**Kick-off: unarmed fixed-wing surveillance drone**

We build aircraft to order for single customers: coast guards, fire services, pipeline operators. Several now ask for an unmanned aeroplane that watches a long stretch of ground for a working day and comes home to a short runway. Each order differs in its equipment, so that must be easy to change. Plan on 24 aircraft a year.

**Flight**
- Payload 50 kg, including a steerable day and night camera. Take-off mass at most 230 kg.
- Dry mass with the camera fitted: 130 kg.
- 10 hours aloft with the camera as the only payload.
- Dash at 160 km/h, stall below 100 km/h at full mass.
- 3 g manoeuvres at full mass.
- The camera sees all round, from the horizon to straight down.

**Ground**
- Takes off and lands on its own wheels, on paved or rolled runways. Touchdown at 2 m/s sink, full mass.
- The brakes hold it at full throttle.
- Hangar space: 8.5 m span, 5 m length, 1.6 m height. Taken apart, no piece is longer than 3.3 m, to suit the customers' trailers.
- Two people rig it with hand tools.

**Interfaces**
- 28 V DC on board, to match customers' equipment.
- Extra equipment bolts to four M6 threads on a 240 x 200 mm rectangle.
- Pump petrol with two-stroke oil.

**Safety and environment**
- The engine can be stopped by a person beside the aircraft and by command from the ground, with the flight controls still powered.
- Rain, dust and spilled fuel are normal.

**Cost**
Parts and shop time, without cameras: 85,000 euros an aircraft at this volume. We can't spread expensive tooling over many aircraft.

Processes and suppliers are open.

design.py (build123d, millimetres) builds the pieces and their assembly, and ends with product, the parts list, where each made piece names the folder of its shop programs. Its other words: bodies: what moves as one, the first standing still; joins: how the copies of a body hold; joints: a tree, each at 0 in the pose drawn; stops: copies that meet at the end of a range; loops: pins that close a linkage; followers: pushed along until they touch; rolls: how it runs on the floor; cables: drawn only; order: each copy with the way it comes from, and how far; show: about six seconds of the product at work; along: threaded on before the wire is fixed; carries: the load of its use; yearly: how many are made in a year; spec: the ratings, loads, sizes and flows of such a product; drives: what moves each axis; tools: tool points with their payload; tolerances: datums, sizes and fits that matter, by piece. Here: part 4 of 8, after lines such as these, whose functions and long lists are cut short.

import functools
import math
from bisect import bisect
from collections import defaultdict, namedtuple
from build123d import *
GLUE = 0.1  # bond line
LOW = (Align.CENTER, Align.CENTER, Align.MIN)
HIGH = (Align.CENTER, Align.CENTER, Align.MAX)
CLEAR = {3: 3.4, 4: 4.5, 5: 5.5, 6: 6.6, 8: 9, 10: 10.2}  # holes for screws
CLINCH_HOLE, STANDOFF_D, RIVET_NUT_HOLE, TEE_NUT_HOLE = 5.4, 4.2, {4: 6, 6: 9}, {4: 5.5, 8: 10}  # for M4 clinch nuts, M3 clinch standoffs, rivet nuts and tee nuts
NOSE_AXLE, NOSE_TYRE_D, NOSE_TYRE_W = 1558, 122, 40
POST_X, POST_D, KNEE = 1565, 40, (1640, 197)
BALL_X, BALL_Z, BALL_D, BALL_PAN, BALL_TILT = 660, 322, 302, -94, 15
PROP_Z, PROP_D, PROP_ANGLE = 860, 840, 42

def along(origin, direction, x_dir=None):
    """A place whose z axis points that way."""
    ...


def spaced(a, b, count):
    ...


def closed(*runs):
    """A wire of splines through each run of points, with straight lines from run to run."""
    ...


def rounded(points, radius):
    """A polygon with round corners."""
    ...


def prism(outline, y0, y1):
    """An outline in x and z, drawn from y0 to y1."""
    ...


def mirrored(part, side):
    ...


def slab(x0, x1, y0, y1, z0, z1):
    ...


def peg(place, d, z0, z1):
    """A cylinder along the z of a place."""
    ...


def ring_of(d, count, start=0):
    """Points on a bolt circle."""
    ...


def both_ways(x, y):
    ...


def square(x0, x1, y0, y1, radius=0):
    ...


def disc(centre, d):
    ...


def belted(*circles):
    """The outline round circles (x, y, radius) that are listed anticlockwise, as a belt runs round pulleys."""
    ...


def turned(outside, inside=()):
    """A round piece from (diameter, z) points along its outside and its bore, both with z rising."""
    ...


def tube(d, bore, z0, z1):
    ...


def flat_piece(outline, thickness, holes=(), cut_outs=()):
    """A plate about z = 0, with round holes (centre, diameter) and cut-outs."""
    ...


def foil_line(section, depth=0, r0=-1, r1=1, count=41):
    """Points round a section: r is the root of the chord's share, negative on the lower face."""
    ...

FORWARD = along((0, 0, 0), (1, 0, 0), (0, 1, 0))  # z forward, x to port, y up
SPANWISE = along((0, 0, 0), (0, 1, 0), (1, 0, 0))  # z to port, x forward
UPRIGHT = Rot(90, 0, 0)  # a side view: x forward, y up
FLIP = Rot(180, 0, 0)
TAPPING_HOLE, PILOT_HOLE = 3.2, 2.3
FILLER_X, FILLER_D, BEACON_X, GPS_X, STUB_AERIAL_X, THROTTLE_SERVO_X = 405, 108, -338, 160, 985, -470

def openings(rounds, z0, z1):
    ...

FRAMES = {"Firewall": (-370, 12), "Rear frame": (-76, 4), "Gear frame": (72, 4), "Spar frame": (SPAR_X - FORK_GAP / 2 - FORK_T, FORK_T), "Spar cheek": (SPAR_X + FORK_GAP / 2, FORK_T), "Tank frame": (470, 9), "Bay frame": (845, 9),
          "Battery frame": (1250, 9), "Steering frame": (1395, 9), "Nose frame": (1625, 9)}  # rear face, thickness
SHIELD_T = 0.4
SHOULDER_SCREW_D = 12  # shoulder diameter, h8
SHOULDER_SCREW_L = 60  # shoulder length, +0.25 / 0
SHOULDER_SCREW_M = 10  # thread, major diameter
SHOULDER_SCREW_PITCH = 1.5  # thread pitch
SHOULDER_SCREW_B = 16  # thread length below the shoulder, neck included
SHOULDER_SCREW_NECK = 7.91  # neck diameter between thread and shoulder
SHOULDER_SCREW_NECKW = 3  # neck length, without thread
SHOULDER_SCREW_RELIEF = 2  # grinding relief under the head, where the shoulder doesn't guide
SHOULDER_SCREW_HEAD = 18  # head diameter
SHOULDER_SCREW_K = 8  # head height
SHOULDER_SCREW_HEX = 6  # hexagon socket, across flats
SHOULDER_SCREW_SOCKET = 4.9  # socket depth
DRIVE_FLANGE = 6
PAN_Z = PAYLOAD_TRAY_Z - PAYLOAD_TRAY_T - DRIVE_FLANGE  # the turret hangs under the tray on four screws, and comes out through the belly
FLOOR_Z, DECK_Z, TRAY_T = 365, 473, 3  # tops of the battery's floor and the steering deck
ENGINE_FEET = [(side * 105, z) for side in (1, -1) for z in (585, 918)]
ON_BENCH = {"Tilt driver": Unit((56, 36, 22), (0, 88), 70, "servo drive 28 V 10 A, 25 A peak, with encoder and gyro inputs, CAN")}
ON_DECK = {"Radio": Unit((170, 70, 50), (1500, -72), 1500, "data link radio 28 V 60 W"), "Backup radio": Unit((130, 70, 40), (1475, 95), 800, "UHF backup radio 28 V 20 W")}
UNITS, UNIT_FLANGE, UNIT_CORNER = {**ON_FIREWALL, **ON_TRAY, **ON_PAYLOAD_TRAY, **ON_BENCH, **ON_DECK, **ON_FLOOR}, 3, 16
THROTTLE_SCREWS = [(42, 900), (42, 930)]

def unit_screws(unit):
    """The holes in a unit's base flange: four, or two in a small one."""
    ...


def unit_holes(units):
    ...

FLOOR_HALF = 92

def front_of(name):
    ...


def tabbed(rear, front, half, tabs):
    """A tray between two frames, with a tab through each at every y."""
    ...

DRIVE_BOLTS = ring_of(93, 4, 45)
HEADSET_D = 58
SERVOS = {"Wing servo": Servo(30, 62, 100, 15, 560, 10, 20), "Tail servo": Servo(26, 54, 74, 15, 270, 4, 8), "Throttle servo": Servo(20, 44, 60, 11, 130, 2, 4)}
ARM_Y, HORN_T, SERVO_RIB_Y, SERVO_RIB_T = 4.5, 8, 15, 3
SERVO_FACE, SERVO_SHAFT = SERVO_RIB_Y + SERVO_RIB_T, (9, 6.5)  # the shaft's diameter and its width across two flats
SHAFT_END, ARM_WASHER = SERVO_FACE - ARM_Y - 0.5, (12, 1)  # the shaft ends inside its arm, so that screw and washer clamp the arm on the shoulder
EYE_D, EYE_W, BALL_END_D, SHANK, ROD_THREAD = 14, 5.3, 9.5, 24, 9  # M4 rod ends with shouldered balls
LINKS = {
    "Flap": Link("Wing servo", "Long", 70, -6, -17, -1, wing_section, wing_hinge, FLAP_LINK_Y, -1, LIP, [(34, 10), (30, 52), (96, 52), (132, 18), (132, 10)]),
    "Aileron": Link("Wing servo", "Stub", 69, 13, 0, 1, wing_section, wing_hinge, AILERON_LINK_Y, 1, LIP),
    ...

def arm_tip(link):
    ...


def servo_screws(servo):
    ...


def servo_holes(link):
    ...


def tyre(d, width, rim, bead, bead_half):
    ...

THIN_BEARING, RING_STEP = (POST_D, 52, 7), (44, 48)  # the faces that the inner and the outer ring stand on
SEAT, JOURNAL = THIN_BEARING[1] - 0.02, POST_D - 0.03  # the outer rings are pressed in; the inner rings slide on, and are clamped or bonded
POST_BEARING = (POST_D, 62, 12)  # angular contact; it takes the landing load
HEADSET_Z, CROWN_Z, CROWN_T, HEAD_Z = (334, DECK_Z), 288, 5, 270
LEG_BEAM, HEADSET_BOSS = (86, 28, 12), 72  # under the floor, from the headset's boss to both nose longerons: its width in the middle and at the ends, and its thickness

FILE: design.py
BEAM_Z, POST_SEAT = FLOOR_Z - TRAY_T - LEG_BEAM[2], HEADSET_Z[0] + POST_BEARING[2]
TILLER_Z = DECK_Z + SERVO_RIB_Y  # of the steering rod
POST_TOP, POST_BORE, STRUT_TOP = TILLER_Z - ARM_Y - HORN_T, 30, 433
STRUT_SCREW, STRUT_THREAD, TILLER_HOLE = 6, 10, 11  # draws the strut up against the end of the post's bore; its head lies in the tiller
POST_BOLTS, TILLER_BOLTS, TILLER_THREAD = both_ways(27, 8), ring_of(26, 3, 90), 11

POST = ([(70, CROWN_Z), (70, CROWN_Z + 5), (RING_STEP[0], CROWN_Z + 5), (RING_STEP[0], HEADSET_Z[0]), (JOURNAL, HEADSET_Z[0]), (JOURNAL, POST_TOP - 0.5), (POST_D - 1, POST_TOP)],
        [(POST_BORE, CROWN_Z), (POST_BORE, CROWN_Z + 62), (POST_BORE - 0.5, CROWN_Z + 63), (POST_BORE - 0.5, STRUT_TOP), (0, STRUT_TOP), (0, POST_TOP)])
HEADSET = ([(HEADSET_BOSS, HEADSET_Z[0]), (HEADSET_BOSS, BEAM_Z), (HEADSET_D, BEAM_Z), (HEADSET_D, HEADSET_Z[1] - 1), (HEADSET_D - 2, HEADSET_Z[1])],
           [(POST_BEARING[1] + 1, HEADSET_Z[0]), (POST_BEARING[1] - 0.02, HEADSET_Z[0] + 0.5), (POST_BEARING[1] - 0.02, POST_SEAT), (55, POST_SEAT), (55, POST_SEAT + 1), (RING_STEP[1], POST_SEAT + 1),
            (RING_STEP[1], HEADSET_Z[1] - 7), (SEAT, HEADSET_Z[1] - 7), (SEAT, HEADSET_Z[1] - 0.5), (53, HEADSET_Z[1])])
POST_SLEEVE = [[(d, z) for z in (HEADSET_Z[1], POST_TOP)] for d in (RING_STEP[0], POST_D + 0.1)]
LEG_W, CHEEK_T, PACKER_T = 28, 5, 8  # between the cheeks; the packers spread the fork round the tyre
HEAD_X, HEAD_SPAN, HEAD_SCREW = (POST_BOLTS[0][0], POST_BOLTS[-1][0]), (-5.5, 13), (7, HEAD_Z + 6)  # a block hangs on each pair of the post's bolts; its ends and its cross screw, from those bolts
HEAD_SCREWS = [(x + HEAD_SCREW[0], HEAD_SCREW[1]) for x in HEAD_X]
KNEE_AT, NOSE_AT = Vector(KNEE[0] - POST_X, KNEE[1]), Vector(NOSE_AXLE - POST_X, NOSE_TYRE_D / 2)  # x from the post, and z
KNEE_TRAVEL, KNEE_PIN, STOP_PIN, PIN_PRESS, PIN_LENGTH, LEVER_TIP = 24, 12, 8, 0.03, 40, (-86, 38, 7)  # the lever's nose from the knee: x, z, radius
STOP_AT, TOW_AT, KNEE_R, KNEE_BUSH = KNEE_AT + Vector(-19, 27), (57, 258), 15, 12
ARM_UNDER = [(-88, 277), (-60, 271), (-35, 260), (-12, 243), (10, 226), (40, 205)]  # the arm's hollow lower edge, from its tail
FORK_WAY = (NOSE_AT - KNEE_AT).normalized()
FORK_SCREW, FORK_SCREWS = 8, [KNEE_AT + FORK_WAY * s for s in (56, 82)]
CROWN_X, TIE_LUG, TIE_EYE, TIE_LUG_T, TIE_SCREWS = (-76, 54), [(-72, 0), (-38, 0), (-38, 6), (-63, 32), (-82, 17)], (-65, 19), 16, [(-63, 0), (-47, 0)]  # the lug stands on the crown plate
PLUNGER_Z, PLUNGER_STROKE = KNEE[1] + LEVER_TIP[1] + LEVER_TIP[2], 35
STRUT_ROD, STRUT_CAP = (20, 76), (26, 8)  # a gas-hydraulic strut in the post: diameter and length of its rod and of the hardened cap that the lever strikes
STRUT_FOOT = PLUNGER_Z + STRUT_CAP[1] + PLUNGER_STROKE + 1  # it takes the nose's 104 J at 230 kg and a sink of 2.5 m/s short of the stop, with under 4 kN at the wheel


def make_steering_deck():
    link = LINKS["Steering"]
    servo = [((POST_X - x, z), d) for (x, z), d in servo_holes(link)]
    holes = [((POST_X, 0), HEADSET_D + GLUE), *servo, *unit_holes(ON_DECK)]
    edge = [(front_of("Steering frame"), 134), (1545, 134), (FRAMES["Nose frame"][0], 112)]
    outline = tabbed("Steering frame", "Nose frame", 100, (-70, 70)) + rounded([*edge, *((x, -y) for x, y in edge[::-1])], 0)
    return flat_piece(outline, TRAY_T, holes, [square(1440, 1560, -95, -50, 15), square(1435, 1515, 75, 115, 15)])


def make_headset():
    return turned(*HEADSET)


def make_leg_beam():
    middle, end = (0, 0, LEG_BEAM[0] / 2), LEG_BEAM[1] / 2
    return flat_piece(belted((0, end - FLOOR_HALF - 8, end), middle, (0, FLOOR_HALF + 8 - end, end), middle), LEG_BEAM[2], [((0, 0), HEADSET_D + 2 * GLUE)])


def make_steering_post():
    with BuildPart() as post:
        add(turned(*POST))
        add(openings([(at, CLEAR[5]) for at in POST_BOLTS], CROWN_Z, CROWN_Z + 6) + openings([(at, 4) for at in TILLER_BOLTS], POST_TOP - TILLER_THREAD, POST_TOP), mode=Mode.SUBTRACT)
        add(peg(Location(), CLEAR[STRUT_SCREW], STRUT_TOP, POST_TOP), mode=Mode.SUBTRACT)
    return post.part


def make_post_sleeve():
    return turned(*POST_SLEEVE)


def make_tiller():
    tip = arm_tip(LINKS["Steering"])
    return flat_piece(belted((0, 0, RING_STEP[0] / 2), (*tip, 6)), HORN_T, [(tip, 4), ((0, 0), TILLER_HOLE), *((at, CLEAR[4]) for at in TILLER_BOLTS)])


def make_crown_plate():
    outline = square(*CROWN_X, -LEG_W / 2 - CHEEK_T, LEG_W / 2 + CHEEK_T, 12) + disc((0, 0), 70)
    return flat_piece(outline, CROWN_T, [((0, 0), POST_BORE + 1), *((at, CLEAR[5]) for at in POST_BOLTS + TIE_SCREWS)])


TIE_THREADS, TIE_THREAD = [along((x, 0, 0), (0, -1, 0)) for x, _ in TIE_SCREWS], 8


def make_mooring_lug():
    with BuildPart() as lug:
        add(flat_piece(rounded(TIE_LUG, 2), TIE_LUG_T, [(TIE_EYE, 10)]))
        add([peg(place, 5, -TIE_THREAD, 0) for place in TIE_THREADS], mode=Mode.SUBTRACT)
    return lug.part


HEAD_SIDES = [along((x, way * LEG_W / 2, z), (0, way, 0)) for way in (1, -1) for x, z in HEAD_SCREWS]


def make_leg_head():
    top = CROWN_Z - CROWN_T
    with BuildPart() as head:
        add(slab(*HEAD_SPAN, -LEG_W / 2, LEG_W / 2, HEAD_Z, top))
        add(openings([((0, y), 5) for _, y in POST_BOLTS[:2]], HEAD_Z, top), mode=Mode.SUBTRACT)
        add(peg(along((HEAD_SCREW[0], 0, HEAD_SCREW[1]), (0, 1, 0)), 6, -LEG_W, LEG_W), mode=Mode.SUBTRACT)
    return head.part


def make_leg_cheek():
    """One side of the arm: a slim sweep from the tail under the crown down to the knee, with an ear for the tow pin."""
    top, (x, z) = CROWN_Z - CROWN_T - 0.5, tuple(KNEE_AT)[:2]
    on_knee = lambda angle: KNEE_AT + Vector(KNEE_R, 0).rotate(Axis.Z, angle)
    with BuildPart() as cheek:
        with BuildSketch():
            with BuildLine():
                Spline(*ARM_UNDER, on_knee(230))
                ThreePointArc(on_knee(230), on_knee(300), on_knee(365))
                Spline(on_knee(365), (x + 6, z + 27), (TOW_AT[0] + 3, TOW_AT[1] - 10), (HEAD_SCREWS[0][0] + 8, top - 10))
                Polyline((HEAD_SCREWS[0][0] + 8, top - 10), (HEAD_SCREWS[0][0] + 8, top), (ARM_UNDER[0][0], top), ARM_UNDER[0])
            make_face()
            add(belted((TOW_AT[0] - 4, TOW_AT[1] - 14, 9), (*TOW_AT, 8)))
            for at, d in ((KNEE_AT, KNEE_PIN - PIN_PRESS), *((at, STOP_PIN - PIN_PRESS) for at in (STOP_AT, TOW_AT)), *((at, CLEAR[6]) for at in HEAD_SCREWS)):
                with Locations(tuple(at)):
                    Circle(d / 2, mode=Mode.SUBTRACT)
        extrude(amount=CHEEK_T / 2, both=True)
    return cheek.part


def rocker_holes():
    """For the knee's bushes, the fork's screws, and the stop pin, which meets its hole at both ends of the travel."""
    arm, half = STOP_AT - KNEE_AT, KNEE_TRAVEL / 2
    return [(KNEE_AT, 16), (KNEE_AT + arm.rotate(Axis.Z, half), round(STOP_PIN + 4 * arm.length * math.sin(math.radians(half / 2)), 2)), *((at, FORK_SCREW) for at in FORK_SCREWS)]


def rocker_outline():
    """The lever lies between the cheeks; a boss surrounds the stop pin's hole."""
    (x, z, r), knee, boss = LEVER_TIP, (*tuple(KNEE_AT)[:2], KNEE_R - 0.5), (*tuple(rocker_holes()[1][0])[:2], 15.5)
    face = (belted(knee, boss) + belted(boss, (KNEE_AT.X + x, KNEE_AT.Y + z, r)) + belted(knee, (*tuple(FORK_SCREWS[1])[:2], 12))).faces()[0]
    corner = lambda near: min(face.vertices(), key=lambda v: (Vector(v) - KNEE_AT - Vector(*near)).length)
    face = face.fillet_2d(9, [corner((-20, -2))])
    return face.fillet_2d(20, [corner((-32, 9))])


ROCKER_W = LEG_W - 0.4  # the knee's end play covers the scatter of the heads' bar stock
FORK_W = ROCKER_W + 2 * PACKER_T


def make_leg_rocker():
    return flat_piece(rocker_outline(), ROCKER_W, rocker_holes())


def make_fork_packer():
    return flat_piece(belted(*((*tuple(at)[:2], 12) for at in FORK_SCREWS)), PACKER_T, [(at, FORK_SCREW + 0.2) for at in FORK_SCREWS])


def make_fork_blade():
    outline = belted((*tuple(FORK_SCREWS[0])[:2], 13), (*tuple(NOSE_AT)[:2], 11))
    return flat_piece(outline, CHEEK_T, [(NOSE_AT, 8.2), *((at, FORK_SCREW + 0.2) for at in FORK_SCREWS)])


def make_leg_strut():
    guide, room, thread = CROWN_Z + 55, PLUNGER_Z + STRUT_ROD[1] + PLUNGER_STROKE + 1, STRUT_TOP - STRUT_THREAD
    return turned([(POST_BORE - 0.1, STRUT_FOOT), (POST_BORE - 0.1, guide), (28, guide + 1), (28, STRUT_TOP)],
                  [(STRUT_ROD[0] + 0.06, STRUT_FOOT), (STRUT_ROD[0] + 0.06, room), (0, room), (0, thread), (STRUT_SCREW, thread), (STRUT_SCREW, STRUT_TOP)])


def make_leg_strut_rod():
    (d, length), (cap, thick) = STRUT_ROD, STRUT_CAP
    return turned([(cap - 1, 0), (cap, 0.5), (cap, thick), (d, thick), (d, length)])


def make_nose_wheel():
    with BuildPart() as wheel:
        add(tyre(NOSE_TYRE_D, NOSE_TYRE_W, 60, 50, 14))
        add(turned([(30, -19), (30, -14), (50, -14), (50, 14), (30, 14), (30, 19)], [(12.05, -19), (12.05, 19)]))
    return wheel.part


def make_nose_wheel_sleeve():
    half = FORK_W / 2
    return turned([(18, -half), (18, -19.1), (12, -19.1), (12, 19.1), (18, 19.1), (18, half)], [(8.1, -half), (8.1, half)])


# ---------------------------------------------------------------- Engine
CYLINDER_X, CYLINDER_Y, FINS, CASE_D, CASE_X = -710, (130, 248), 130, 124, (-836, -630)
PROP_HUB, PROP_BOLTS, CRUSH_T = (110, -907, -852), ring_of(75, 6), 5
BAFFLE_X, BAFFLE_Y, BAFFLE_Z, BAFFLE_T, BAFFLE_R = (-793, -622), (130, 260), (792, 936), 1.2, 3
BAFFLE_LIP, BAFFLE_SLIT = (-676, 881, 25, 80), 2  # the front corner is slit and bent out to scoop air: x of the slit, z of the bend, degrees, length
PLUG_SLOT, PLUG_SLOT_ENDS = (-741, 860, 12), (-10, 8)  # x, z and width of the opening for the plug's lead
COIL_D, COIL_X, COIL_AT, COIL_SCREWS = 46, (-832, -692), (205, 29), [(-752, 160), (-700, 160)]  # y of its axis, and its height over the baffle
COIL_BAND = (-780, 16, 2)  # the clamp round it: x, width, thickness
THROTTLE_AT, BARREL_Y, BARREL_D, MANIFOLD_Z, INJECTOR_X = (-680, 960), 48, 40, 946, -728
FUEL_LINE_D, FUEL_LINE_Y, FUEL_LINE_Z, FUEL_LINE_X = 14, 84, (964, 1000), (-750, -640)  # the braided fuel line arches from the rail behind the injectors to its union
BEARER_T, BEARER_LUG, DECOMPRESSOR_AT = (12, 26), (87, 123, 893, 970), (180, 896)  # the engine's bearer plate and its two upright lugs: y and z
MOUNT_T, MOUNT_TUBE, MOUNT_Y, GENERATOR = 4, (16, 1.5), ENGINE_FEET[0][0], (150, 52)
ISOLATOR, ISOLATOR_STUD, UPPER_ISOLATOR, LOWER_ISOLATOR = (40, 30), 23, ENGINE_FEET[1], (75, PROP_Z - 85)
ISOLATORS = [(side * y, z) for y, z in (UPPER_ISOLATOR, LOWER_ISOLATOR) for side in (1, -1)]
RING_X, FOOT_X = CASE_X[1] + ISOLATOR[1], FRAMES["Firewall"][0] - SHIELD_T  # rear face of the ring, front face of the feet
MOUNT_TUBES = {"Upper": (890, 890), "Middle": (828, 862), "Lower": (800, 618)}  # z at the ring and at the foot
BRACKET_T, BRACKET_R = 3, 3
SILENCER_AT, HEAT_SHIELD_X, HEAT_SHIELD_Z, HEAT_SHIELD_W, HEAT_SHIELD_R = (145, 746), (-721, -607), (705, 785), 92, 1  # y and z; the tray between each silencer and the cowl
HEAT_SHIELD_SCREWS, HEAT_SHIELD_SEAT = [(x, side * SILENCER_AT[0]) for side in (1, -1) for x in (-690, -640)], HEAT_SHIELD_Z[0] + SHIELD_T
THROTTLE_FRAME = Pos(THROTTLE_AT[0], 0, THROTTLE_AT[1])
CRANK_FRAME = Pos(0, 0, PROP_Z) * FORWARD


def make_engine():
    """Crankcase with its intake manifold and generator, two finned cylinders, and silencers."""
    (y0, y1), (pipe_y, pipe_z), top = CYLINDER_Y, SILENCER_AT, BAFFLE_Z[1] - BAFFLE_T
    with BuildPart() as manifold:
        with BuildSketch(Plane.XY.offset(PROP_Z + 40)):
            add(square(INJECTOR_X - 16, THROTTLE_AT[0] + 23, -BARREL_Y - 28, BARREL_Y + 28, 22))
        extrude(amount=MANIFOLD_Z - PROP_Z - 40)
        fillet(manifold.edges().group_by(Axis.Z)[-1], 3)
    with BuildPart() as engine:
        add([CRANK_FRAME * turned([(56, CASE_X[0]), (70, CASE_X[0] + 40), (CASE_D, CASE_X[0] + 62), (CASE_D, CASE_X[1] - BEARER_T[0])]), manifold.part])
        add(peg(CRANK_FRAME, 30.1, CASE_X[0], CASE_X[0] + 30), mode=Mode.SUBTRACT)
        add(peg(CRANK_FRAME, 90, CASE_X[1] - BEARER_T[0], CASE_X[1] + 6) + peg(CRANK_FRAME, GENERATOR[0], CASE_X[1] + 6, CASE_X[1] + GENERATOR[1]))
        for side in (1, -1):
            axis = along((CYLINDER_X, 0, PROP_Z), (0, side, 0), (1, 0, 0))
            add([peg(axis, 92, 0, y1 - 6), *(axis * Pos(0, 0, y) * flat_piece(square(-FINS / 2, FINS / 2, -FINS / 2, FINS / 2, 18), 3) for y in spaced(y0, y1 - 8, 11))])
            add(peg(along((PLUG_SLOT[0], 0, PLUG_SLOT[1]), (0, side, 0)), 20, y1 - 10, y1 + 6))
            add([peg(Pos(x, side * y), 14, PROP_Z, top) for x, y in COIL_SCREWS])
            add([peg(Pos(x, side * y), 5, top - 14, top) for x, y in COIL_SCREWS], mode=Mode.SUBTRACT)
            add(peg(along((0, side * DECOMPRESSOR_AT[0], DECOMPRESSOR_AT[1]), (1, 0, 0)), 20, CYLINDER_X, CYLINDER_X + FINS / 2 + 1))
            add([peg(Pos(CYLINDER_X + 25, side * pipe_y), 36, pipe_z + 4, PROP_Z), Pos(0, side * pipe_y, pipe_z) * FORWARD * turned([(50, -716), (72, -704), (72, -624), (50, -612)])])
            add(peg(along((-690, side * pipe_y, pipe_z), (-0.3, side, 0)), 28, 0, 62))
        add(openings([(at, 12) for at in HEAT_SHIELD_SCREWS], HEAT_SHIELD_SEAT, pipe_z - 20))
        add(openings([(at, 5) for at in HEAT_SHIELD_SCREWS], HEAT_SHIELD_SEAT, HEAT_SHIELD_SEAT + 10), mode=Mode.SUBTRACT)
    return engine.part


def make_engine_bearer():
    """A spider between crankcase and generator; the upper isolators screw into its upright lugs."""
    (web, lug), (y0, y1, z0, z1) = BEARER_T, BEARER_LUG
    with BuildPart() as bearer:
        with BuildSketch(Plane.YZ.offset(CASE_X[1])):
            add([disc((0, PROP_Z), CASE_D), *(belted((0, PROP_Z, 44), (y, z, 18)) for y, z in ISOLATORS)])
            add(disc((0, PROP_Z), 90), mode=Mode.SUBTRACT)
        extrude(amount=-web)
        with BuildSketch(Plane.YZ.offset(CASE_X[1])):
            add([square(*sorted((side * y0, side * y1)), z0, z1, 10) for side in (1, -1)] + [disc(at, 18) for at in ISOLATORS[2:]])
        extrude(amount=-lug)
        add([peg(Pos(CASE_X[1], y, z) * FORWARD, 8, -ISOLATOR_STUD - 2, 0) for y, z in ISOLATORS], mode=Mode.SUBTRACT)
    return bearer.part


def make_decompressor():
    with BuildPart() as valve:
        add(turned([(14, 0), (14, 5), (8, 5), (8, 9), (18, 9), (18, 15)]))
        fillet(valve.edges().group_by(Axis.Z)[-1], 4)
    return valve.part


def make_throttle_body():
    """Two short barrels under domed gauzes, the injectors behind them, and the fuel rail behind those."""
    (x, z), foot, lip = THROTTLE_AT, MANIFOLD_Z - THROTTLE_AT[1], 18
    with BuildPart() as barrel:
        with BuildSketch(Plane.XZ):
            with BuildLine():
                Polyline((0, lip + 15), (0, foot), (BARREL_D / 2, foot), (BARREL_D / 2, lip - 8))
                TangentArc((BARREL_D / 2, lip - 8), (BARREL_D / 2 + 6, lip), tangent=(0, 1))
                Line((BARREL_D / 2 + 6, lip), (BARREL_D / 2 + 6, lip + 3))
                TangentArc((0, lip + 15), (BARREL_D / 2 + 6, lip + 3), tangent=(1, 0))
            make_face()
        revolve(axis=Axis.Z)
    with BuildPart() as body:
        add(peg(Pos(FUEL_LINE_X[0], 0, FUEL_LINE_Z[0]) * SPANWISE, FUEL_LINE_D + 4, 22 - FUEL_LINE_Y, FUEL_LINE_Y - 22))
        for y in (BARREL_Y, -BARREL_Y):
            add([Pos(x, y, z) * barrel.part, peg(THROTTLE_FRAME * SPANWISE, 16, y - 28, y + 28)])
            add(Pos(INJECTOR_X, y, z) * turned([(22, foot), (22, -4), (16, -2), (16, 12), (20, 12), (20, 18), (10, 22)]))
            add(peg(Pos(0, y, FUEL_LINE_Z[0]) * FORWARD, 10, FUEL_LINE_X[0], x - 10))
        add(peg(THROTTLE_FRAME * SPANWISE, 8.05, -BARREL_Y, BARREL_Y), mode=Mode.SUBTRACT)
    return body.part


def make_fuel_line():
    """A braided line with a banjo on the rail, a bleed screw on its crest and a union at its end."""
    (x0, x1), (z0, z1) = FUEL_LINE_X, FUEL_LINE_Z
    with BuildPart() as line:
        with BuildLine():
            FilletPolyline((x0, -FUEL_LINE_Y, z0), (x0, -FUEL_LINE_Y, z1), (x1, -FUEL_LINE_Y, z1), radius=z1 - z0 - 4)
        with BuildSketch(Plane((x0, -FUEL_LINE_Y, z0))):
            Circle(FUEL_LINE_D / 2)
        sweep()
        add(peg(Pos(x0, 0, z0) * SPANWISE, FUEL_LINE_D + 4, -FUEL_LINE_Y - 10, 22 - FUEL_LINE_Y))
        add([Pos(x, -FUEL_LINE_Y, z1) * FORWARD * flat_piece(rounded(ring_of(20, 6), 0), 12) for x in (x0 + 36, x1)])
        add(Pos(THROTTLE_AT[0] + 8, -FUEL_LINE_Y, z1) * turned([(8, 0), (8, 10), (12, 10), (12, 15), (8, 17)]))
    return line.part


def make_crankshaft():
    _, _, face = PROP_HUB
    with BuildPart() as crank:
        add(turned([(25, face - 12), (25, face), (100, face), (100, face + 12), (40, face + 14), (40, CASE_X[0] - 0.1), (30, CASE_X[0] - 0.1), (30, CASE_X[0] + 29.9)]))
        add(openings([(at, 8) for at in PROP_BOLTS], face, face + 14), mode=Mode.SUBTRACT)
    return crank.part


def make_throttle_lever():
    tip = arm_tip(LINKS["Throttle"])
    with BuildPart() as lever:
        add(Pos(0, ARM_Y + HORN_T / 2) * UPRIGHT * flat_piece(belted((0, 0, 10), (*tip, 6)), HORN_T, [(tip, 4)]))
        add(peg(SPANWISE, 8, 0.1 - BARREL_Y, BARREL_Y - 0.1))
    return lever.part


BLADE = [(40, 60, 34, 32), (90, 68, 26, 36), (160, 96, 19, 28), (250, 116, 14, 19), (340, 118, 10, 14), (PROP_D / 2 - 3, 108, 5, 11.5)]  # radius, chord, thickness, angle; at full throttle 4900 rpm standing, 5600 at 30 m/s, 6500 at 51 m/s


def make_propeller():
    d, rear, front = PROP_HUB
    middle = (rear + front) / 2
    section = lambda r, chord, thick, angle: Pos(0, r, middle) * Rot(0, -angle, 0) * closed([Vector(x, 0, z) for x, z in foil_line((chord * 0.45, chord, thick, 0.02 * chord, 1.5), count=17)])
    blade = Solid.make_loft([section(*row) for row in BLADE]) & slab(-100, 100, 0, PROP_D, rear + 1, front - 1)
    with BuildPart() as propeller:
        add([peg(Location(), d, rear, front), blade, Rot(0, 0, 180) * blade])
        add(openings([((0, 0), 25.05), *((at, 8.2) for at in PROP_BOLTS)], rear, front), mode=Mode.SUBTRACT)
    return propeller.part


def make_crush_plate():
    return flat_piece(disc((0, 0), 100), CRUSH_T, [((0, 0), 40), *((at, 8.2) for at in PROP_BOLTS)])


def bent_corner(corner, ways, radius, thickness):
    """The section of a square bend whose outer faces meet at corner; its legs reach as far as ways."""
    (u, v), (du, dv) = corner, ways
    su, sv = math.copysign(thickness, du), math.copysign(thickness, dv)
    face = rounded([(u, v), (u + du, v), (u + du, v + sv), (u + su, v + sv), (u + su, v + dv), (u, v + dv)], 0)
    at = lambda f, p: [min(f.vertices(), key=lambda w: (Vector(w) - Vector(*p)).length)]
    face = face.fillet_2d(radius + thickness, at(face, corner))
    return face.fillet_2d(radius, at(face, (u + su, v + sv)))


def make_baffle(side):
    (x0, x1), (y0, y1), (z0, z1), (slit, root_z, angle, length) = BAFFLE_X, BAFFLE_Y, BAFFLE_Z, BAFFLE_LIP
    root, bend = Pos(0, 0, root_z) * square(slit + BAFFLE_SLIT, x1, y1 - BAFFLE_T, y1), Axis((0, y1 + BAFFLE_R, root_z), (1, 0, 0))
    with BuildPart() as baffle:
        with BuildSketch(Plane.YZ.offset(x0)):
            add(bent_corner((y1, z1), (y0 - y1, z0 - z1), BAFFLE_R, BAFFLE_T))
        extrude(amount=x1 - x0)
        add([prism(plug_slot(), y1 - 5, y1 + 5), *openings([(at, CLEAR[5]) for at in COIL_SCREWS], z1 - 5, z1 + 5)], mode=Mode.SUBTRACT)
        add([slab(slit, x1, y1 - 5, y1 + 5, z0, root_z), slab(slit, slit + BAFFLE_SLIT, y1 - 5, y1 + 5, z0, root_z + BAFFLE_SLIT)], mode=Mode.SUBTRACT)
        revolve(root, bend, angle)
        extrude(root.rotate(bend, angle), length, Vector(0, 0, -1).rotate(Axis.X, angle))
    return mirrored(baffle.part, side)


def make_heat_shield():
    (x0, x1), (z0, z1) = HEAT_SHIELD_X, HEAT_SHIELD_Z
    with BuildPart() as shield:
        with BuildSketch(Plane.XZ):
            add([bent_corner((x, z0), ((x0 + x1) / 2 - x, z1 - z0), HEAT_SHIELD_R, SHIELD_T) for x in (x0, x1)])
        extrude(amount=HEAT_SHIELD_W / 2, both=True)
        add(openings([((x, 0), CLEAR[5]) for x, _ in HEAT_SHIELD_SCREWS[:2]], z0, z1), mode=Mode.SUBTRACT)
    return shield.part


def plug_slot():
    x, z, width = PLUG_SLOT
    return belted(*((x, z + rise, width / 2) for rise in PLUG_SLOT_ENDS))


def coil_screw(side):
    """The screw of the coil's clamp; z points outboard."""
    return along((COIL_BAND[0], side * (COIL_AT[0] + COIL_D / 2 + 6), COIL_AT[1]), (0, side, 0))


def make_ignition_coil(side):
    """A round can on a foot, with a clamp round it."""
    (y, z), (x, wide, thick) = COIL_AT, COIL_BAND
    axis = Pos(0, y, z) * FORWARD
    with BuildPart() as coil:
        add(peg(axis, COIL_D, *COIL_X))
        fillet(coil.edges().filter_by(GeomType.CIRCLE), 9)
        add([peg(axis, COIL_D + 2 * thick, x - wide / 2, x + wide / 2), peg(coil_screw(1), wide - 4, -12, 0), slab(COIL_SCREWS[0][0] - 9, COIL_SCREWS[1][0] - 2, y - 14, y + 14, 0, z)])
        with BuildSketch():
            add([belted((*at, 9), (at[0] - 4, y - 10, 9)) for at in COIL_SCREWS])
        extrude(amount=5)
        add([*openings([(at, CLEAR[5]) for at in COIL_SCREWS], 0, 5), peg(coil_screw(1), 5, -10, 0)], mode=Mode.SUBTRACT)
    return mirrored(coil.part, side)


def make_mount_ring():
    """It stands round the generator, with an ear for each isolator."""
    both = lambda half: [*((y, PROP_Z + z) for y, z in half), *((-y, PROP_Z + z) for y, z in half[::-1])]
    outline = rounded(both([(88, -105), (118, -75), (126, 78), (70, 80), (30, 98)]), 15)
    return flat_piece(outline, MOUNT_T, [(at, CLEAR[8]) for at in ISOLATORS], [rounded(both([(48, -86), (58, -58), (92, -36), (90, 28), (60, 60), (24, 82)]), 8)])


def make_mount_foot():
    """A pad round each bolt and its tubes, and a strip that spaces the pads."""
    (_, z0), (_, z1) = ENGINE_FEET[:2]
    pads = [belted((0, z, 15), (0, MOUNT_TUBES[name][1], 15)) for z, name in ((z0, "Lower"), (z1, "Middle"))]
    return flat_piece(square(-4, 4, z0, z1) + pads, MOUNT_T, [((0, z0), CLEAR[8]), ((0, z1), CLEAR[8])])


def mount_tube_run(name):
    """A tube's length between the plates, and its slope."""
    run, rise = FOOT_X - RING_X - 2 * MOUNT_T, MOUNT_TUBES[name][1] - MOUNT_TUBES[name][0]
    return math.hypot(run, rise), math.degrees(math.atan2(rise, run))


def make_mount_tube(name):
    length, slope = mount_tube_run(name)
    mitre = math.tan(math.radians(slope))
    with BuildPart() as strut:
        add(tube(MOUNT_TUBE[0], MOUNT_TUBE[0] - 2 * MOUNT_TUBE[1], -20, length + 20))
        add(prism(rounded([(x, z + x * mitre) for x, z in ((-15, 0), (15, 0), (15, length), (-15, length))], 0), -15, 15), mode=Mode.INTERSECT)
    return strut.part


BRACKET_FOOT, BRACKET_Z = 54, (888, 942)


def bracket_web():
    """The throttle bracket's side view, from the end of its bend to the servo."""
    root, z = FOOT_X - BRACKET_T - BRACKET_R, THROTTLE_AT[1] + LINKS["Throttle"].rise
    return rounded([(root, BRACKET_Z[0]), (root, BRACKET_Z[1]), (root - 22, BRACKET_Z[1]), (root - 48, z + 13), (THROTTLE_SERVO_X - 14, z + 13), (THROTTLE_SERVO_X - 14, z - 14), (root - 22, BRACKET_Z[0])], 0)


def bracket_holes():
    return [((THROTTLE_AT[0] + x, THROTTLE_AT[1] + z), d) for (x, z), d in servo_holes(LINKS["Throttle"])]


def make_throttle_bracket():
    with BuildPart() as bracket:
        with BuildSketch(Plane.XY.offset(BRACKET_Z[0])):
            add(bent_corner((FOOT_X, SERVO_RIB_Y), (-10, BRACKET_FOOT - SERVO_RIB_Y), BRACKET_R, BRACKET_T))
        extrude(amount=BRACKET_Z[1] - BRACKET_Z[0])
        add(Pos(0, SERVO_RIB_Y + BRACKET_T / 2) * UPRIGHT * flat_piece(bracket_web(), BRACKET_T, bracket_holes()))
        add([peg(Pos(FOOT_X, y, z) * FORWARD, CLEAR[4], -5, 1) for y, z in THROTTLE_SCREWS], mode=Mode.SUBTRACT)
    return bracket.part


# ---------------------------------------------------------------- Camera ball
# Pan and tilt have the same drive. Its z = 0 is the housing's foot, and the shaft comes out below
MOTOR_D, MOTOR_Z, DRIVE_D, DRIVE_TOP, CAP_T, OUTPUT = 70, (15, 33), 84, 50, 4, (62, -8)
CAP_TOP, DRIVE_THREAD = DRIVE_TOP + CAP_T, 8
CAP_SCREWS, OUTPUT_BOLTS, ENCODER_SCREWS, READER_SCREWS, BRIDGE_SCREWS = ring_of(77, 4, 45), ring_of(52, 4, 45), ring_of(33, 3), [(31, -8), (31, 8)], ring_of(64, 2, 90)
MOTOR_LEAD, BRIDGE_RISE, BRIDGE_T, SLIP_RING, SLIP_SCREWS = ((-30.5, 0), 7), 15, 4, (22, 44, 10), ring_of(35, 3)
DRIVE_HOUSING = ([(104, 0), (104, DRIVE_FLANGE), (DRIVE_D, DRIVE_FLANGE), (DRIVE_D, DRIVE_TOP)],
                 [(53, 0), (SEAT, 0.5), (SEAT, 7), (RING_STEP[1], 7), (RING_STEP[1], 9), (MOTOR_D - 2, 9), (MOTOR_D - 2, MOTOR_Z[0]), (MOTOR_D + 0.05, MOTOR_Z[0]), (MOTOR_D + 0.05, DRIVE_TOP - 0.5), (MOTOR_D + 1, DRIVE_TOP)])
DRIVE_CAP = ([(MOTOR_D - 1, DRIVE_TOP - 6), (MOTOR_D, DRIVE_TOP - 5.5), (MOTOR_D, DRIVE_TOP), (DRIVE_D, DRIVE_TOP), (DRIVE_D, CAP_TOP)],
             [(RING_STEP[1], DRIVE_TOP - 6), (RING_STEP[1], CAP_TOP - 7), (SEAT, CAP_TOP - 7), (SEAT, CAP_TOP - 0.5), (53, CAP_TOP)])
DRIVE_SHAFT = ([(OUTPUT[0], OUTPUT[1]), (OUTPUT[0], -1), (RING_STEP[0], -1), (RING_STEP[0], 0), (JOURNAL, 0), (JOURNAL, CAP_TOP - 0.5), (POST_D - 1, CAP_TOP)],
               [(SLIP_RING[2] + 0.1, OUTPUT[1]), (SLIP_RING[2] + 0.1, 24), (25, 24), (25, CAP_TOP)])
BALL_R, BALL_WALL, BALL_FLAT, BALL_SPLIT, BENCH_T, YOKE_T = BALL_D / 2 - 2, 3, 122, 56, 3, 4
CHEEK_Y, YOKE_TOP, YOKE_RIM, YOKE_CAP_D = BALL_FLAT - OUTPUT[1] - YOKE_T, PAN_Z + OUTPUT[1] - BALL_Z, 30, 110
YOKE = [(BALL_D / 2, 60), (140, 104), (104, 150), (60, YOKE_TOP)]  # radius and height of the collar
WINDOWS = {"Infrared window": [(18, 0, 168)], "Daylight window": [(-42, 12, 56), (-33, -22, 56)]}  # bearing, elevation, diameter
BALL_OPEN, GASKET_SEAT, GASKET_T, GASKET_GAP = (130.5, 115.3), (136.6, 120.8), 3, 2  # radius and half width of the opening in the halves' flanges and of the recess for their gasket; its thickness, free and squeezed
WELL, CABLE_SEAL = (13, 9), (11, 6, 8)  # the wells that keep the four screws outside the cameras' room; the plug round the cable in the tilt shaft
PANE_ROOM = 1.2  # filled with silicone
BALL_SCREW_HOLE = 4.8  # ISO 273 coarse
GLASS_T, BALL_SCREWS, IDLER_BEARING, IDLER_SCREWS, YOKE_CAP_SCREWS = 3, both_ways(40, 112), (12, 28, 8), ring_of(38, 3, 90), ring_of(96, 2)
IDLER_PAD, CUP_D, CUP_L = YOKE_T + 3, 32, 9.5
IDLER_CUP = [(CUP_D, 0), (CUP_D, CUP_L)], [(29, 0), (IDLER_BEARING[1] - 0.02, 0.5), (IDLER_BEARING[1] - 0.02, IDLER_BEARING[2]), (23, IDLER_BEARING[2]), (23, CUP_L)]
TRIM_WEIGHT, TRIM_SEAT = (70, 17), Pos(-134, 0, 0) * FORWARD  # balances the windows about the tilt axis
IDLER = [(11, -13), (11.99, -12.5), (11.99, -4), (16, -4), (16, IDLER_PAD), (48, IDLER_PAD), (48, IDLER_PAD + 3)]
THERMAL_SCREWS, DAY_CAMERA, DAY_SCREWS = [(y, z) for y in (-20, 46) for z in (60, -60)], (36, 70), [(-14, 14), (14, -14)]


def make_drive_housing():
    with BuildPart() as housing:
        add(turned(*DRIVE_HOUSING))
        add(openings([(at, 4) for at in DRIVE_BOLTS], 0, DRIVE_FLANGE) + openings([(at, 3) for at in CAP_SCREWS], DRIVE_TOP - DRIVE_THREAD, DRIVE_TOP), mode=Mode.SUBTRACT)
    return housing.part


def make_drive_cap():
    with BuildPart() as cap:
        add(turned(*DRIVE_CAP))
        add(openings([*((at, CLEAR[3]) for at in CAP_SCREWS), MOTOR_LEAD, *((at, 3) for at in READER_SCREWS + BRIDGE_SCREWS)], 0, CAP_TOP), mode=Mode.SUBTRACT)
    return cap.part


def make_drive_shaft():
    with BuildPart() as shaft:
        add(turned(*DRIVE_SHAFT))
        add(openings([(at, 4) for at in OUTPUT_BOLTS], OUTPUT[1], -1) + openings([(at, 3) for at in ENCODER_SCREWS], CAP_TOP - DRIVE_THREAD, CAP_TOP), mode=Mode.SUBTRACT)
    return shaft.part


def make_motor_stator():
    z0, z1 = MOTOR_Z
    with BuildPart() as stator:
        add(turned([(63, z0 - 5), (66, z0 - 3), (66, z0), (MOTOR_D, z0), (MOTOR_D, z1), (66, z1), (66, z1 + 3), (63, z1 + 5)], [(54, z0 - 5), (54, z0), (51, z0), (51, z1), (54, z1), (54, z1 + 5)]))
        with Locations((0, 0, z0)), PolarLocations(25.5, 18):
            Box(2.4, 1.2, z1 - z0, align=LOW, mode=Mode.SUBTRACT)
    return stator.part


def make_motor_rotor():
    with BuildPart() as rotor:
        add(tube(49.8, POST_D, MOTOR_Z[0] - 2, MOTOR_Z[1] + 2))
        with PolarLocations(25, 20):
            Box(5, 0.5, 2 * DRIVE_TOP, mode=Mode.SUBTRACT)
    return rotor.part


def make_encoder_ring():
    with BuildPart() as ring:
        add(turned([(RING_STEP[0], 0), (RING_STEP[0], 1), (49, 1), (49, 4)], [(25, 0), (25, 4)]))
        add(openings([(at, CLEAR[3]) for at in ENCODER_SCREWS], 0, 4), mode=Mode.SUBTRACT)
    return ring.part


def make_encoder_reader():
    with BuildPart() as reader:
        add(slab(27, 40, -14, 14, 0, 4) + slab(24.8, 27, -5, 5, 1, 4))
        add(openings([(at, CLEAR[3]) for at in READER_SCREWS], 0, 4), mode=Mode.SUBTRACT)
    return reader.part


def make_slip_ring_bridge():
    outline = square(-8, 8, -39, 39, 6) + disc((0, 0), SLIP_RING[1])
    return flat_piece(outline, BRIDGE_T, [((0, 0), SLIP_RING[0] + 0.2), *((at, CLEAR[3]) for at in BRIDGE_SCREWS), *((at, 3) for at in SLIP_SCREWS)])


def make_slip_ring_stator():
    with BuildPart() as stator:
        add(turned([(SLIP_RING[0], -44), (SLIP_RING[0], 0), (SLIP_RING[1], 0), (SLIP_RING[1], 2.5)]))
        add(openings([(at, CLEAR[3]) for at in SLIP_SCREWS], 0, 3) + [peg(Location(), SLIP_RING[2] + 0.05, -44, -30)], mode=Mode.SUBTRACT)
    return stator.part


def make_slip_ring_rotor():
    return turned([(SLIP_RING[2], -58), (SLIP_RING[2], -30.1)])


CHEEK_R = 80  # the cheeks' rims are cut back from a feather edge to 2 mm


def yoke_body(depth=0):
    r = BALL_D / 2 - depth
    with BuildPart() as body:
        with BuildSketch(Plane.XZ):
            add(rounded([(0, 0), (r, 0), *((a - depth, z - depth * (1 if z < YOKE_TOP else 2) * (z > 100)) for a, z in YOKE), (0, YOKE_TOP - 2 * depth)], 0))
            add(disc((0, 0), 2 * r) & square(0, r, -r, 0))
        revolve(axis=Axis.Z)
    return body.part


def cheek_frame(side):
    """z points outward from the cheek's inner face."""
    return along((0, side * CHEEK_Y, 0), (0, side, 0), (-side, 0, 0))

def make_yoke():
    with BuildPart() as yoke:
        add(yoke_body())
        cheek = slab(-100, 100, CHEEK_Y, BALL_D, -100, 80) - slab(-45, 45, CHEEK_Y + YOKE_T, BALL_D, 0, 80)
        add(yoke_body(BALL_WALL) - [cheek, mirrored(cheek, -1)], mode=Mode.SUBTRACT)
        add(slab(-200, 200, -CHEEK_Y, CHEEK_Y, -200, YOKE_RIM), mode=Mode.SUBTRACT)
        add(prism(square(-200, 200, -200, YOKE_RIM) - belted((0, 0, CHEEK_R), (0, YOKE_TOP, CHEEK_R)), -200, 200), mode=Mode.SUBTRACT)
        add(openings([((0, 0), 20), *((at, CLEAR[4]) for at in OUTPUT_BOLTS)], YOKE_TOP - 10, YOKE_TOP), mode=Mode.SUBTRACT)
        for side, holes in ((1, [((0, 0), 20), *((at, CLEAR[4]) for at in OUTPUT_BOLTS)]), (-1, [((0, 0), 16.2), *((at, PILOT_HOLE) for at in IDLER_SCREWS)])):
            cheek = cheek_frame(side)
            add(peg(cheek, YOKE_CAP_D + 1, YOKE_T, 40), mode=Mode.SUBTRACT)
            add([peg(cheek * Pos(*at), 9, 0, 10) for at in YOKE_CAP_SCREWS] + [peg(cheek, IDLER[-1][0], 0, IDLER_PAD)] * (side < 0))
            add([peg(cheek * Pos(*at), d, -1, 11) for at, d in [*holes, *((at, PILOT_HOLE) for at in YOKE_CAP_SCREWS)]], mode=Mode.SUBTRACT)
    return yoke.part


def make_yoke_cap():
    frame = cheek_frame(1).inverse()
    with BuildPart() as cap:
        add(frame * yoke_body() & peg(Location(), YOKE_CAP_D, 10, 40))
        add(frame * yoke_body(BALL_WALL) - openings([(at, 11) for at in YOKE_CAP_SCREWS], 0, 40), mode=Mode.SUBTRACT)
        add(openings([(at, TAPPING_HOLE) for at in YOKE_CAP_SCREWS], 0, 40) + openings([(at, 6.5) for at in YOKE_CAP_SCREWS], 12, 40), mode=Mode.SUBTRACT)
    return cap.part


def window_frame(bearing, elevation, d):
    """On the window's outer face, with z pointing outward."""
    return Rot(0, 0, bearing) * Rot(0, 90 - elevation, 0) * Pos(0, 0, math.sqrt(BALL_R**2 - (d / 2 + 2) ** 2))


def ball_body(depth, x0, x1):
    flat = BALL_FLAT - YOKE_T * bool(depth)
    return Rot(0, 90, 0) * Solid.make_sphere(BALL_R - depth) & slab(x0, x1, -flat, flat, -200, 200)


def ball_lug(y, z, x0, x1):
    return Pos((x0 + x1) / 2, 0, 0) * FORWARD * flat_piece(belted((y, z, 7), (1.3 * y, 1.3 * z, 7)), x1 - x0) & Solid.make_sphere(BALL_R - 1)


def split_outline(size, by=0):
    radius, half = size
    return (disc((0, 0), 2 * (radius + by)) & square(-half - by, half + by, -200, 200)).faces()[0]


def ball_flange(x0, x1):
    """What is left standing of the ball's hollow, where its halves meet."""
    return Pos((x0 + x1) / 2, 0, 0) * FORWARD * flat_piece(disc((0, 0), BALL_D), x1 - x0, cut_outs=[split_outline(BALL_OPEN)])


def make_ball_gasket():
    return flat_piece(split_outline(GASKET_SEAT, -0.3), GASKET_T, cut_outs=[split_outline(BALL_OPEN, 0.3)])


def make_ball_back():
    bench, idler = BALL_SPLIT - BENCH_T, along((0, -BALL_FLAT, 0), (0, 1, 0))
    with BuildPart() as back:
        add(ball_body(0, -200, BALL_SPLIT - 0.2))
        add(ball_body(BALL_WALL, -200, 200) - ball_flange(bench - 0.7, BALL_SPLIT), mode=Mode.SUBTRACT)
        extrude(Plane.YZ.offset(BALL_SPLIT) * split_outline(GASKET_SEAT), amount=GASKET_GAP, dir=(-1, 0, 0), mode=Mode.SUBTRACT)
        add([peg(Pos(0, y, z) * FORWARD, WELL[0], -120, bench - 7) & Solid.make_sphere(BALL_R - 1) for y, z in BALL_SCREWS])
        add([peg(idler, CUP_D + 8, 0, CUP_L + 2.5), peg(TRIM_SEAT, 24, -13, 0), *(ball_lug(y, z, bench - 8, bench) for y, z in BALL_SCREWS)])
        add([peg(idler, CUP_D + 0.6, 0, CUP_L), peg(idler, 23, 0, CUP_L + 3), peg(TRIM_SEAT, 5, -10, 0)], mode=Mode.SUBTRACT)
        add([peg(cheek_frame(1) * Pos(*at), d, -12, 0) for at, d in [((0, 0), OUTPUT[0] + 4), *((at, CLEAR[4]) for at in DRIVE_BOLTS)]], mode=Mode.SUBTRACT)
        add([peg(Pos(0, y, z) * FORWARD, d, x0, x1) for y, z in BALL_SCREWS for d, x0, x1 in ((BALL_SCREW_HOLE, 0, BALL_SPLIT), (WELL[1], -120, bench - 8))], mode=Mode.SUBTRACT)
    return back.part


def make_idler_cup():
    return turned(*IDLER_CUP)


def make_trim_weight():
    return tube(TRIM_WEIGHT[0], CLEAR[4], 0, TRIM_WEIGHT[1])


def make_ball_front():
    panes = [(window_frame(*row), row[2]) for rows in WINDOWS.values() for row in rows]
    with BuildPart() as front:
        add(ball_body(0, BALL_SPLIT, 200))
        add(ball_body(BALL_WALL, 0, 200) - [ball_flange(BALL_SPLIT - 1, BALL_SPLIT + BALL_WALL), *(peg(place, d + 30, -GLASS_T - 2, 50) for place, d in panes)], mode=Mode.SUBTRACT)
        add([ball_lug(y, z, BALL_SPLIT, BALL_SPLIT + 12) for y, z in BALL_SCREWS])
        add([peg(place, size, z, 50) for place, d in panes for size, z in ((d + 6, 0), (d + 2 * PANE_ROOM, -GLASS_T - GLUE), (d - 8, -GLASS_T - 3))], mode=Mode.SUBTRACT)
        add([peg(Pos(0, y, z) * FORWARD, 5, BALL_SPLIT, BALL_SPLIT + 10) for y, z in BALL_SCREWS], mode=Mode.SUBTRACT)
    return front.part


def sight_lines(name):
    """y and z of the cameras behind those windows."""
    return [(round(p.Y * 0.94), round(p.Z * 0.94)) for p in (window_frame(*row).position for row in WINDOWS[name])]


def bench_holes():
    """For the tilt driver, which is screwed on from behind."""
    return [((-y, z), d) for (y, z), d in unit_holes(ON_BENCH)]


def make_camera_bench():
    (thermal,), day = sight_lines("Infrared window"), sight_lines("Daylight window")
    holes = [(thermal, 101), *((at, BALL_SCREW_HOLE) for at in BALL_SCREWS), *((at, CLEAR[4]) for at in THERMAL_SCREWS), *((at, 29) for at in day), *(((y + a, z + b), CLEAR[3]) for y, z in day for a, b in DAY_SCREWS), *bench_holes(), ((0, -98), 40)]
    return flat_piece(disc((0, 0), 258) & square(-114, 114, -200, 200), BENCH_T, holes)


def make_thermal_camera():
    (y, z), = sight_lines("Infrared window")
    with BuildPart() as camera:
        add([slab(-32, 48, -48, 48, -150, -9), slab(-32, 94, -68, 68, -9, 0), peg(Pos(y, z), 100, 0, 40)])
        add(openings([(at, 4) for at in THERMAL_SCREWS], -9, 0), mode=Mode.SUBTRACT)
    return camera.part


def make_day_camera():
    side, long = DAY_CAMERA
    with BuildPart() as camera:
        Box(side, side, long, align=HIGH)
        Cylinder(14, 30, align=LOW)
        add(openings([(at, 3) for at in DAY_SCREWS], -7, 0), mode=Mode.SUBTRACT)
    return camera.part


def make_window(name):
    return turned([(WINDOWS[name][0][2], -GLASS_T), (WINDOWS[name][0][2], 0)])


# ---------------------------------------------------------------- Bought parts
CAP_HEADS, BUTTON_HEADS, ACROSS_FLATS = {3: 5.5, 4: 7, 5: 8.5, 6: 10, 8: 13, 10: 16}, {3: 5.7, 4: 7.6, 5: 9.5, 6: 10.5, 8: 14}, {3: 5.5, 4: 7, 5: 8, 6: 10, 8: 13, 10: 16, 12: 18, 22: 27}
NUTS = {"Ring nut": (22, 4, 4), "ISO10511 M4": (4, 3.2, 5), "ISO10511 M6": (6, 5.2, 7), "ISO10511 M8": (8, 6.8, 9.2), "ISO10511 M10": (10, 8.4, 11.4), "ISO4035 M4": (4, 2, 2), "ISO4035 M12x0.75": (12, 6, 6)}  # thread, height of hexagon and of all
ANCHOR, WIDE_ANCHOR, NARROW_ANCHOR, BUFFER_THREAD, MOUNT_STUD, PAYLOAD_STUD = (12, 5), 19, 7, {6: 6, 8: 8}, 10, 18
WASHER_T = 1.6
RIVET_NUTS = {4: (10, 5.5), 6: (14, 7)}  # length under the flange, and of the part without thread
TEE_NUTS = {4: (8, 15, 1.1, 5.3, 2), 8: (11, 22, 1.5, 9.8, 6.1)}  # height, flange and its thickness, barrel, grams; without the four prongs that bite into the plywood


def make_screw(standard, d, length):
    cap, button = CAP_HEADS.get(d, 0), BUTTON_HEADS.get(d, 0)
    head, key = {"ISO4762": ([(d, 0), (cap, 0), (cap, d)], 0.8 * d), "ISO7380": ([(d, 0), (button, 0), (button, 0.1 * d), (0.85 * button, 0.3 * d), (0.85 * d, 0.55 * d)], 0.62 * d),
                 "ISO4026": ([(d, 0)], 0.5 * d), "TAPPING": ([(d, 0), (5.5, 0), (5.5, 1.4), (3.6, 2.4)], 2)}[standard]
    with BuildPart() as screw:
        add(turned([(0.8 * d, -length), (d, 0.12 * d - length), *head]))
        with BuildSketch(Plane.XY.offset(head[-1][1])):
            RegularPolygon(key / 2, 6, major_radius=False)
        extrude(amount=-(head[-1][1] or d) / 2, mode=Mode.SUBTRACT)
    return screw.part


def make_shoulder_screw_screw():
    down = (Align.CENTER, Align.CENTER, Align.MAX)
    with BuildPart() as screw:
        with Locations((0, 0, SHOULDER_SCREW_L + SHOULDER_SCREW_K)):
            Cylinder(SHOULDER_SCREW_HEAD / 2, SHOULDER_SCREW_K, align=down)
        chamfer(screw.edges().group_by(Axis.Z)[-1], 0.04 * SHOULDER_SCREW_HEAD)
        with BuildSketch(Plane.XY.offset(SHOULDER_SCREW_L + SHOULDER_SCREW_K)):
            RegularPolygon(SHOULDER_SCREW_HEX / 2, 6, major_radius=False)
        extrude(amount=-SHOULDER_SCREW_SOCKET, mode=Mode.SUBTRACT)
        with Locations((0, 0, SHOULDER_SCREW_L)):
            Cylinder(0.47 * SHOULDER_SCREW_D, SHOULDER_SCREW_RELIEF, align=down)
        with Locations((0, 0, SHOULDER_SCREW_L - SHOULDER_SCREW_RELIEF)):
            Cylinder(SHOULDER_SCREW_D / 2, SHOULDER_SCREW_L - SHOULDER_SCREW_RELIEF, align=down)  # the ground shoulder
        chamfer(screw.edges().group_by(Axis.Z)[0], 0.03 * SHOULDER_SCREW_D)
        Cylinder(SHOULDER_SCREW_NECK / 2, SHOULDER_SCREW_NECKW, align=down)
        with Locations((0, 0, -SHOULDER_SCREW_NECKW)):
            Cylinder(SHOULDER_SCREW_M / 2, SHOULDER_SCREW_B - SHOULDER_SCREW_NECKW, align=down)  # the thread, at its major diameter
        chamfer(screw.edges().group_by(Axis.Z)[0], 0.6 * SHOULDER_SCREW_PITCH)
    return screw.part


def make_nut(name):
    d, hexagon, height = NUTS[name]
    with BuildPart() as nut:
        with BuildSketch():
            RegularPolygon(ACROSS_FLATS[d] / 2, 6, major_radius=False)
        extrude(amount=hexagon)
        Cylinder(0.47 * ACROSS_FLATS[d], height, align=LOW)
        Hole(d / 2)
    return nut.part


def make_narrow_anchor_nut():
    """Its two lugs lie along a tight bend of the skin."""
    with BuildPart() as nut:
        add(tube(NARROW_ANCHOR, 4, 0, ANCHOR[1]))
        with BuildSketch():
            SlotOverall(WIDE_ANCHOR, NARROW_ANCHOR)
            Circle(2, mode=Mode.SUBTRACT)
        extrude(amount=1)
    return nut.part


def make_anchor_nut(base=ANCHOR[0]):
    return turned([(base, 0), (base, 1), (7, 1), (7, ANCHOR[1])], [(4, 0), (4, ANCHOR[1])])


def make_clinch_nut():
    return turned([(CLINCH_HOLE, -0.9), (CLINCH_HOLE, 0), (7.9, 0), (7.9, 2)], [(4, -0.9), (4, 2)])


def make_rivet_nut(d=4):
    # without the collar that folds up behind the wall
    hole, (length, plain) = RIVET_NUT_HOLE[d], RIVET_NUTS[d]
    return turned([(hole, -length), (hole, 0), (hole + 3, 0), (hole + 3, 1)], [(d, -length), (d, -plain), (d + 0.7, -plain), (d + 0.7, 1)])


def make_tee_nut(d):
    height, flange, t, barrel, _ = TEE_NUTS[d]
    return turned([(barrel, t - height), (barrel, 0), (flange, 0), (flange, t)], [(d, t - height), (d, t)])


def make_pin(d, length):
    return turned([(0.8 * d, 0), (d, 0.1 * d), (d, length - 0.1 * d), (0.8 * d, length)])


def make_pushrod(length):
    return turned([(3.1, -length), (4, 0.5 - length), (4, 0)])


def make_bearing_ring(size, outer):
    bore, d, width = size
    step = round(bore + 0.32 * (d - bore), 1)
    return tube(d, step + 0.1, 0, width) if outer else tube(step, bore, 0, width)


def buffer_ends(size, studs):
    """The foot and the top of a rubber mount, each with its stud's length; an end without a stud is tapped."""
    return zip((FLIP, Pos(0, 0, size[1])), studs)


def make_buffer(size, thread, studs=(0, 0)):
    with BuildPart() as buffer:
        Cylinder(size[0] / 2, size[1], align=LOW)
        for end, stud in buffer_ends(size, studs):
            add(peg(end, thread, 0, stud)) if stud else add(peg(end, thread, -BUFFER_THREAD[thread], 0), mode=Mode.SUBTRACT)
    return buffer.part


def make_servo_case(name):
    servo = SERVOS[name]
    with BuildPart() as case:
        with BuildSketch():
            add(square(-servo.nose, servo.wide - servo.nose, -servo.thick / 2, servo.thick / 2, 3))
        extrude(amount=-servo.long)
        add(openings([((0, 0), 14.05)], -10, 0) + openings([(at, 3) for at in servo_screws(servo)], -7, 0), mode=Mode.SUBTRACT)
    return case.part


def make_servo_shaft():
    shoulder, end = SERVO_FACE - ARM_Y - HORN_T, SHAFT_END
    with BuildPart() as shaft:
        Cylinder(SERVO_SHAFT[0] / 2, end, align=LOW)
        Box(SERVO_SHAFT[1], 20, end, align=LOW, mode=Mode.INTERSECT)
        add(peg(Location(), 14, -9.9, shoulder))
        add(peg(Location(), 4, end - 10, end), mode=Mode.SUBTRACT)
    return shaft.part


def make_rod_end():
    """The eye lies about z; its shank points along x."""
    with BuildPart() as end:
        Cylinder(EYE_D / 2, EYE_W)
        add(peg(FORWARD, 7, EYE_D / 2 - 1.5, SHANK))
        add(peg(FORWARD, 4, SHANK - ROD_THREAD, SHANK), mode=Mode.SUBTRACT)
        Sphere(BALL_END_D / 2 + 0.02, mode=Mode.SUBTRACT)
    return end.part


def make_rod_end_ball():
    with BuildPart() as ball:
        Sphere(BALL_END_D / 2)
        Cylinder(3.25, 2 * ARM_Y)
        Hole(2)
    return ball.part


def make_unit(name):
    """A sealed box with a socket on its lid; at the screws its corners are cut back to the base flange."""
    unit = UNITS[name]
    with BuildPart() as box:
        with BuildSketch():
            RectangleRounded(*unit.size[:2], 4)
        extrude(amount=unit.size[2] - 8)
        Cylinder(max(9, min(unit.size[:2]) // 8), unit.size[2], align=LOW)
        with Locations([(x, y, UNIT_FLANGE) for x, y in unit_screws(unit)]):
            Box(UNIT_CORNER, UNIT_CORNER, unit.size[2], align=LOW, mode=Mode.SUBTRACT)
            Hole(CLEAR[4] / 2)
    return box.part
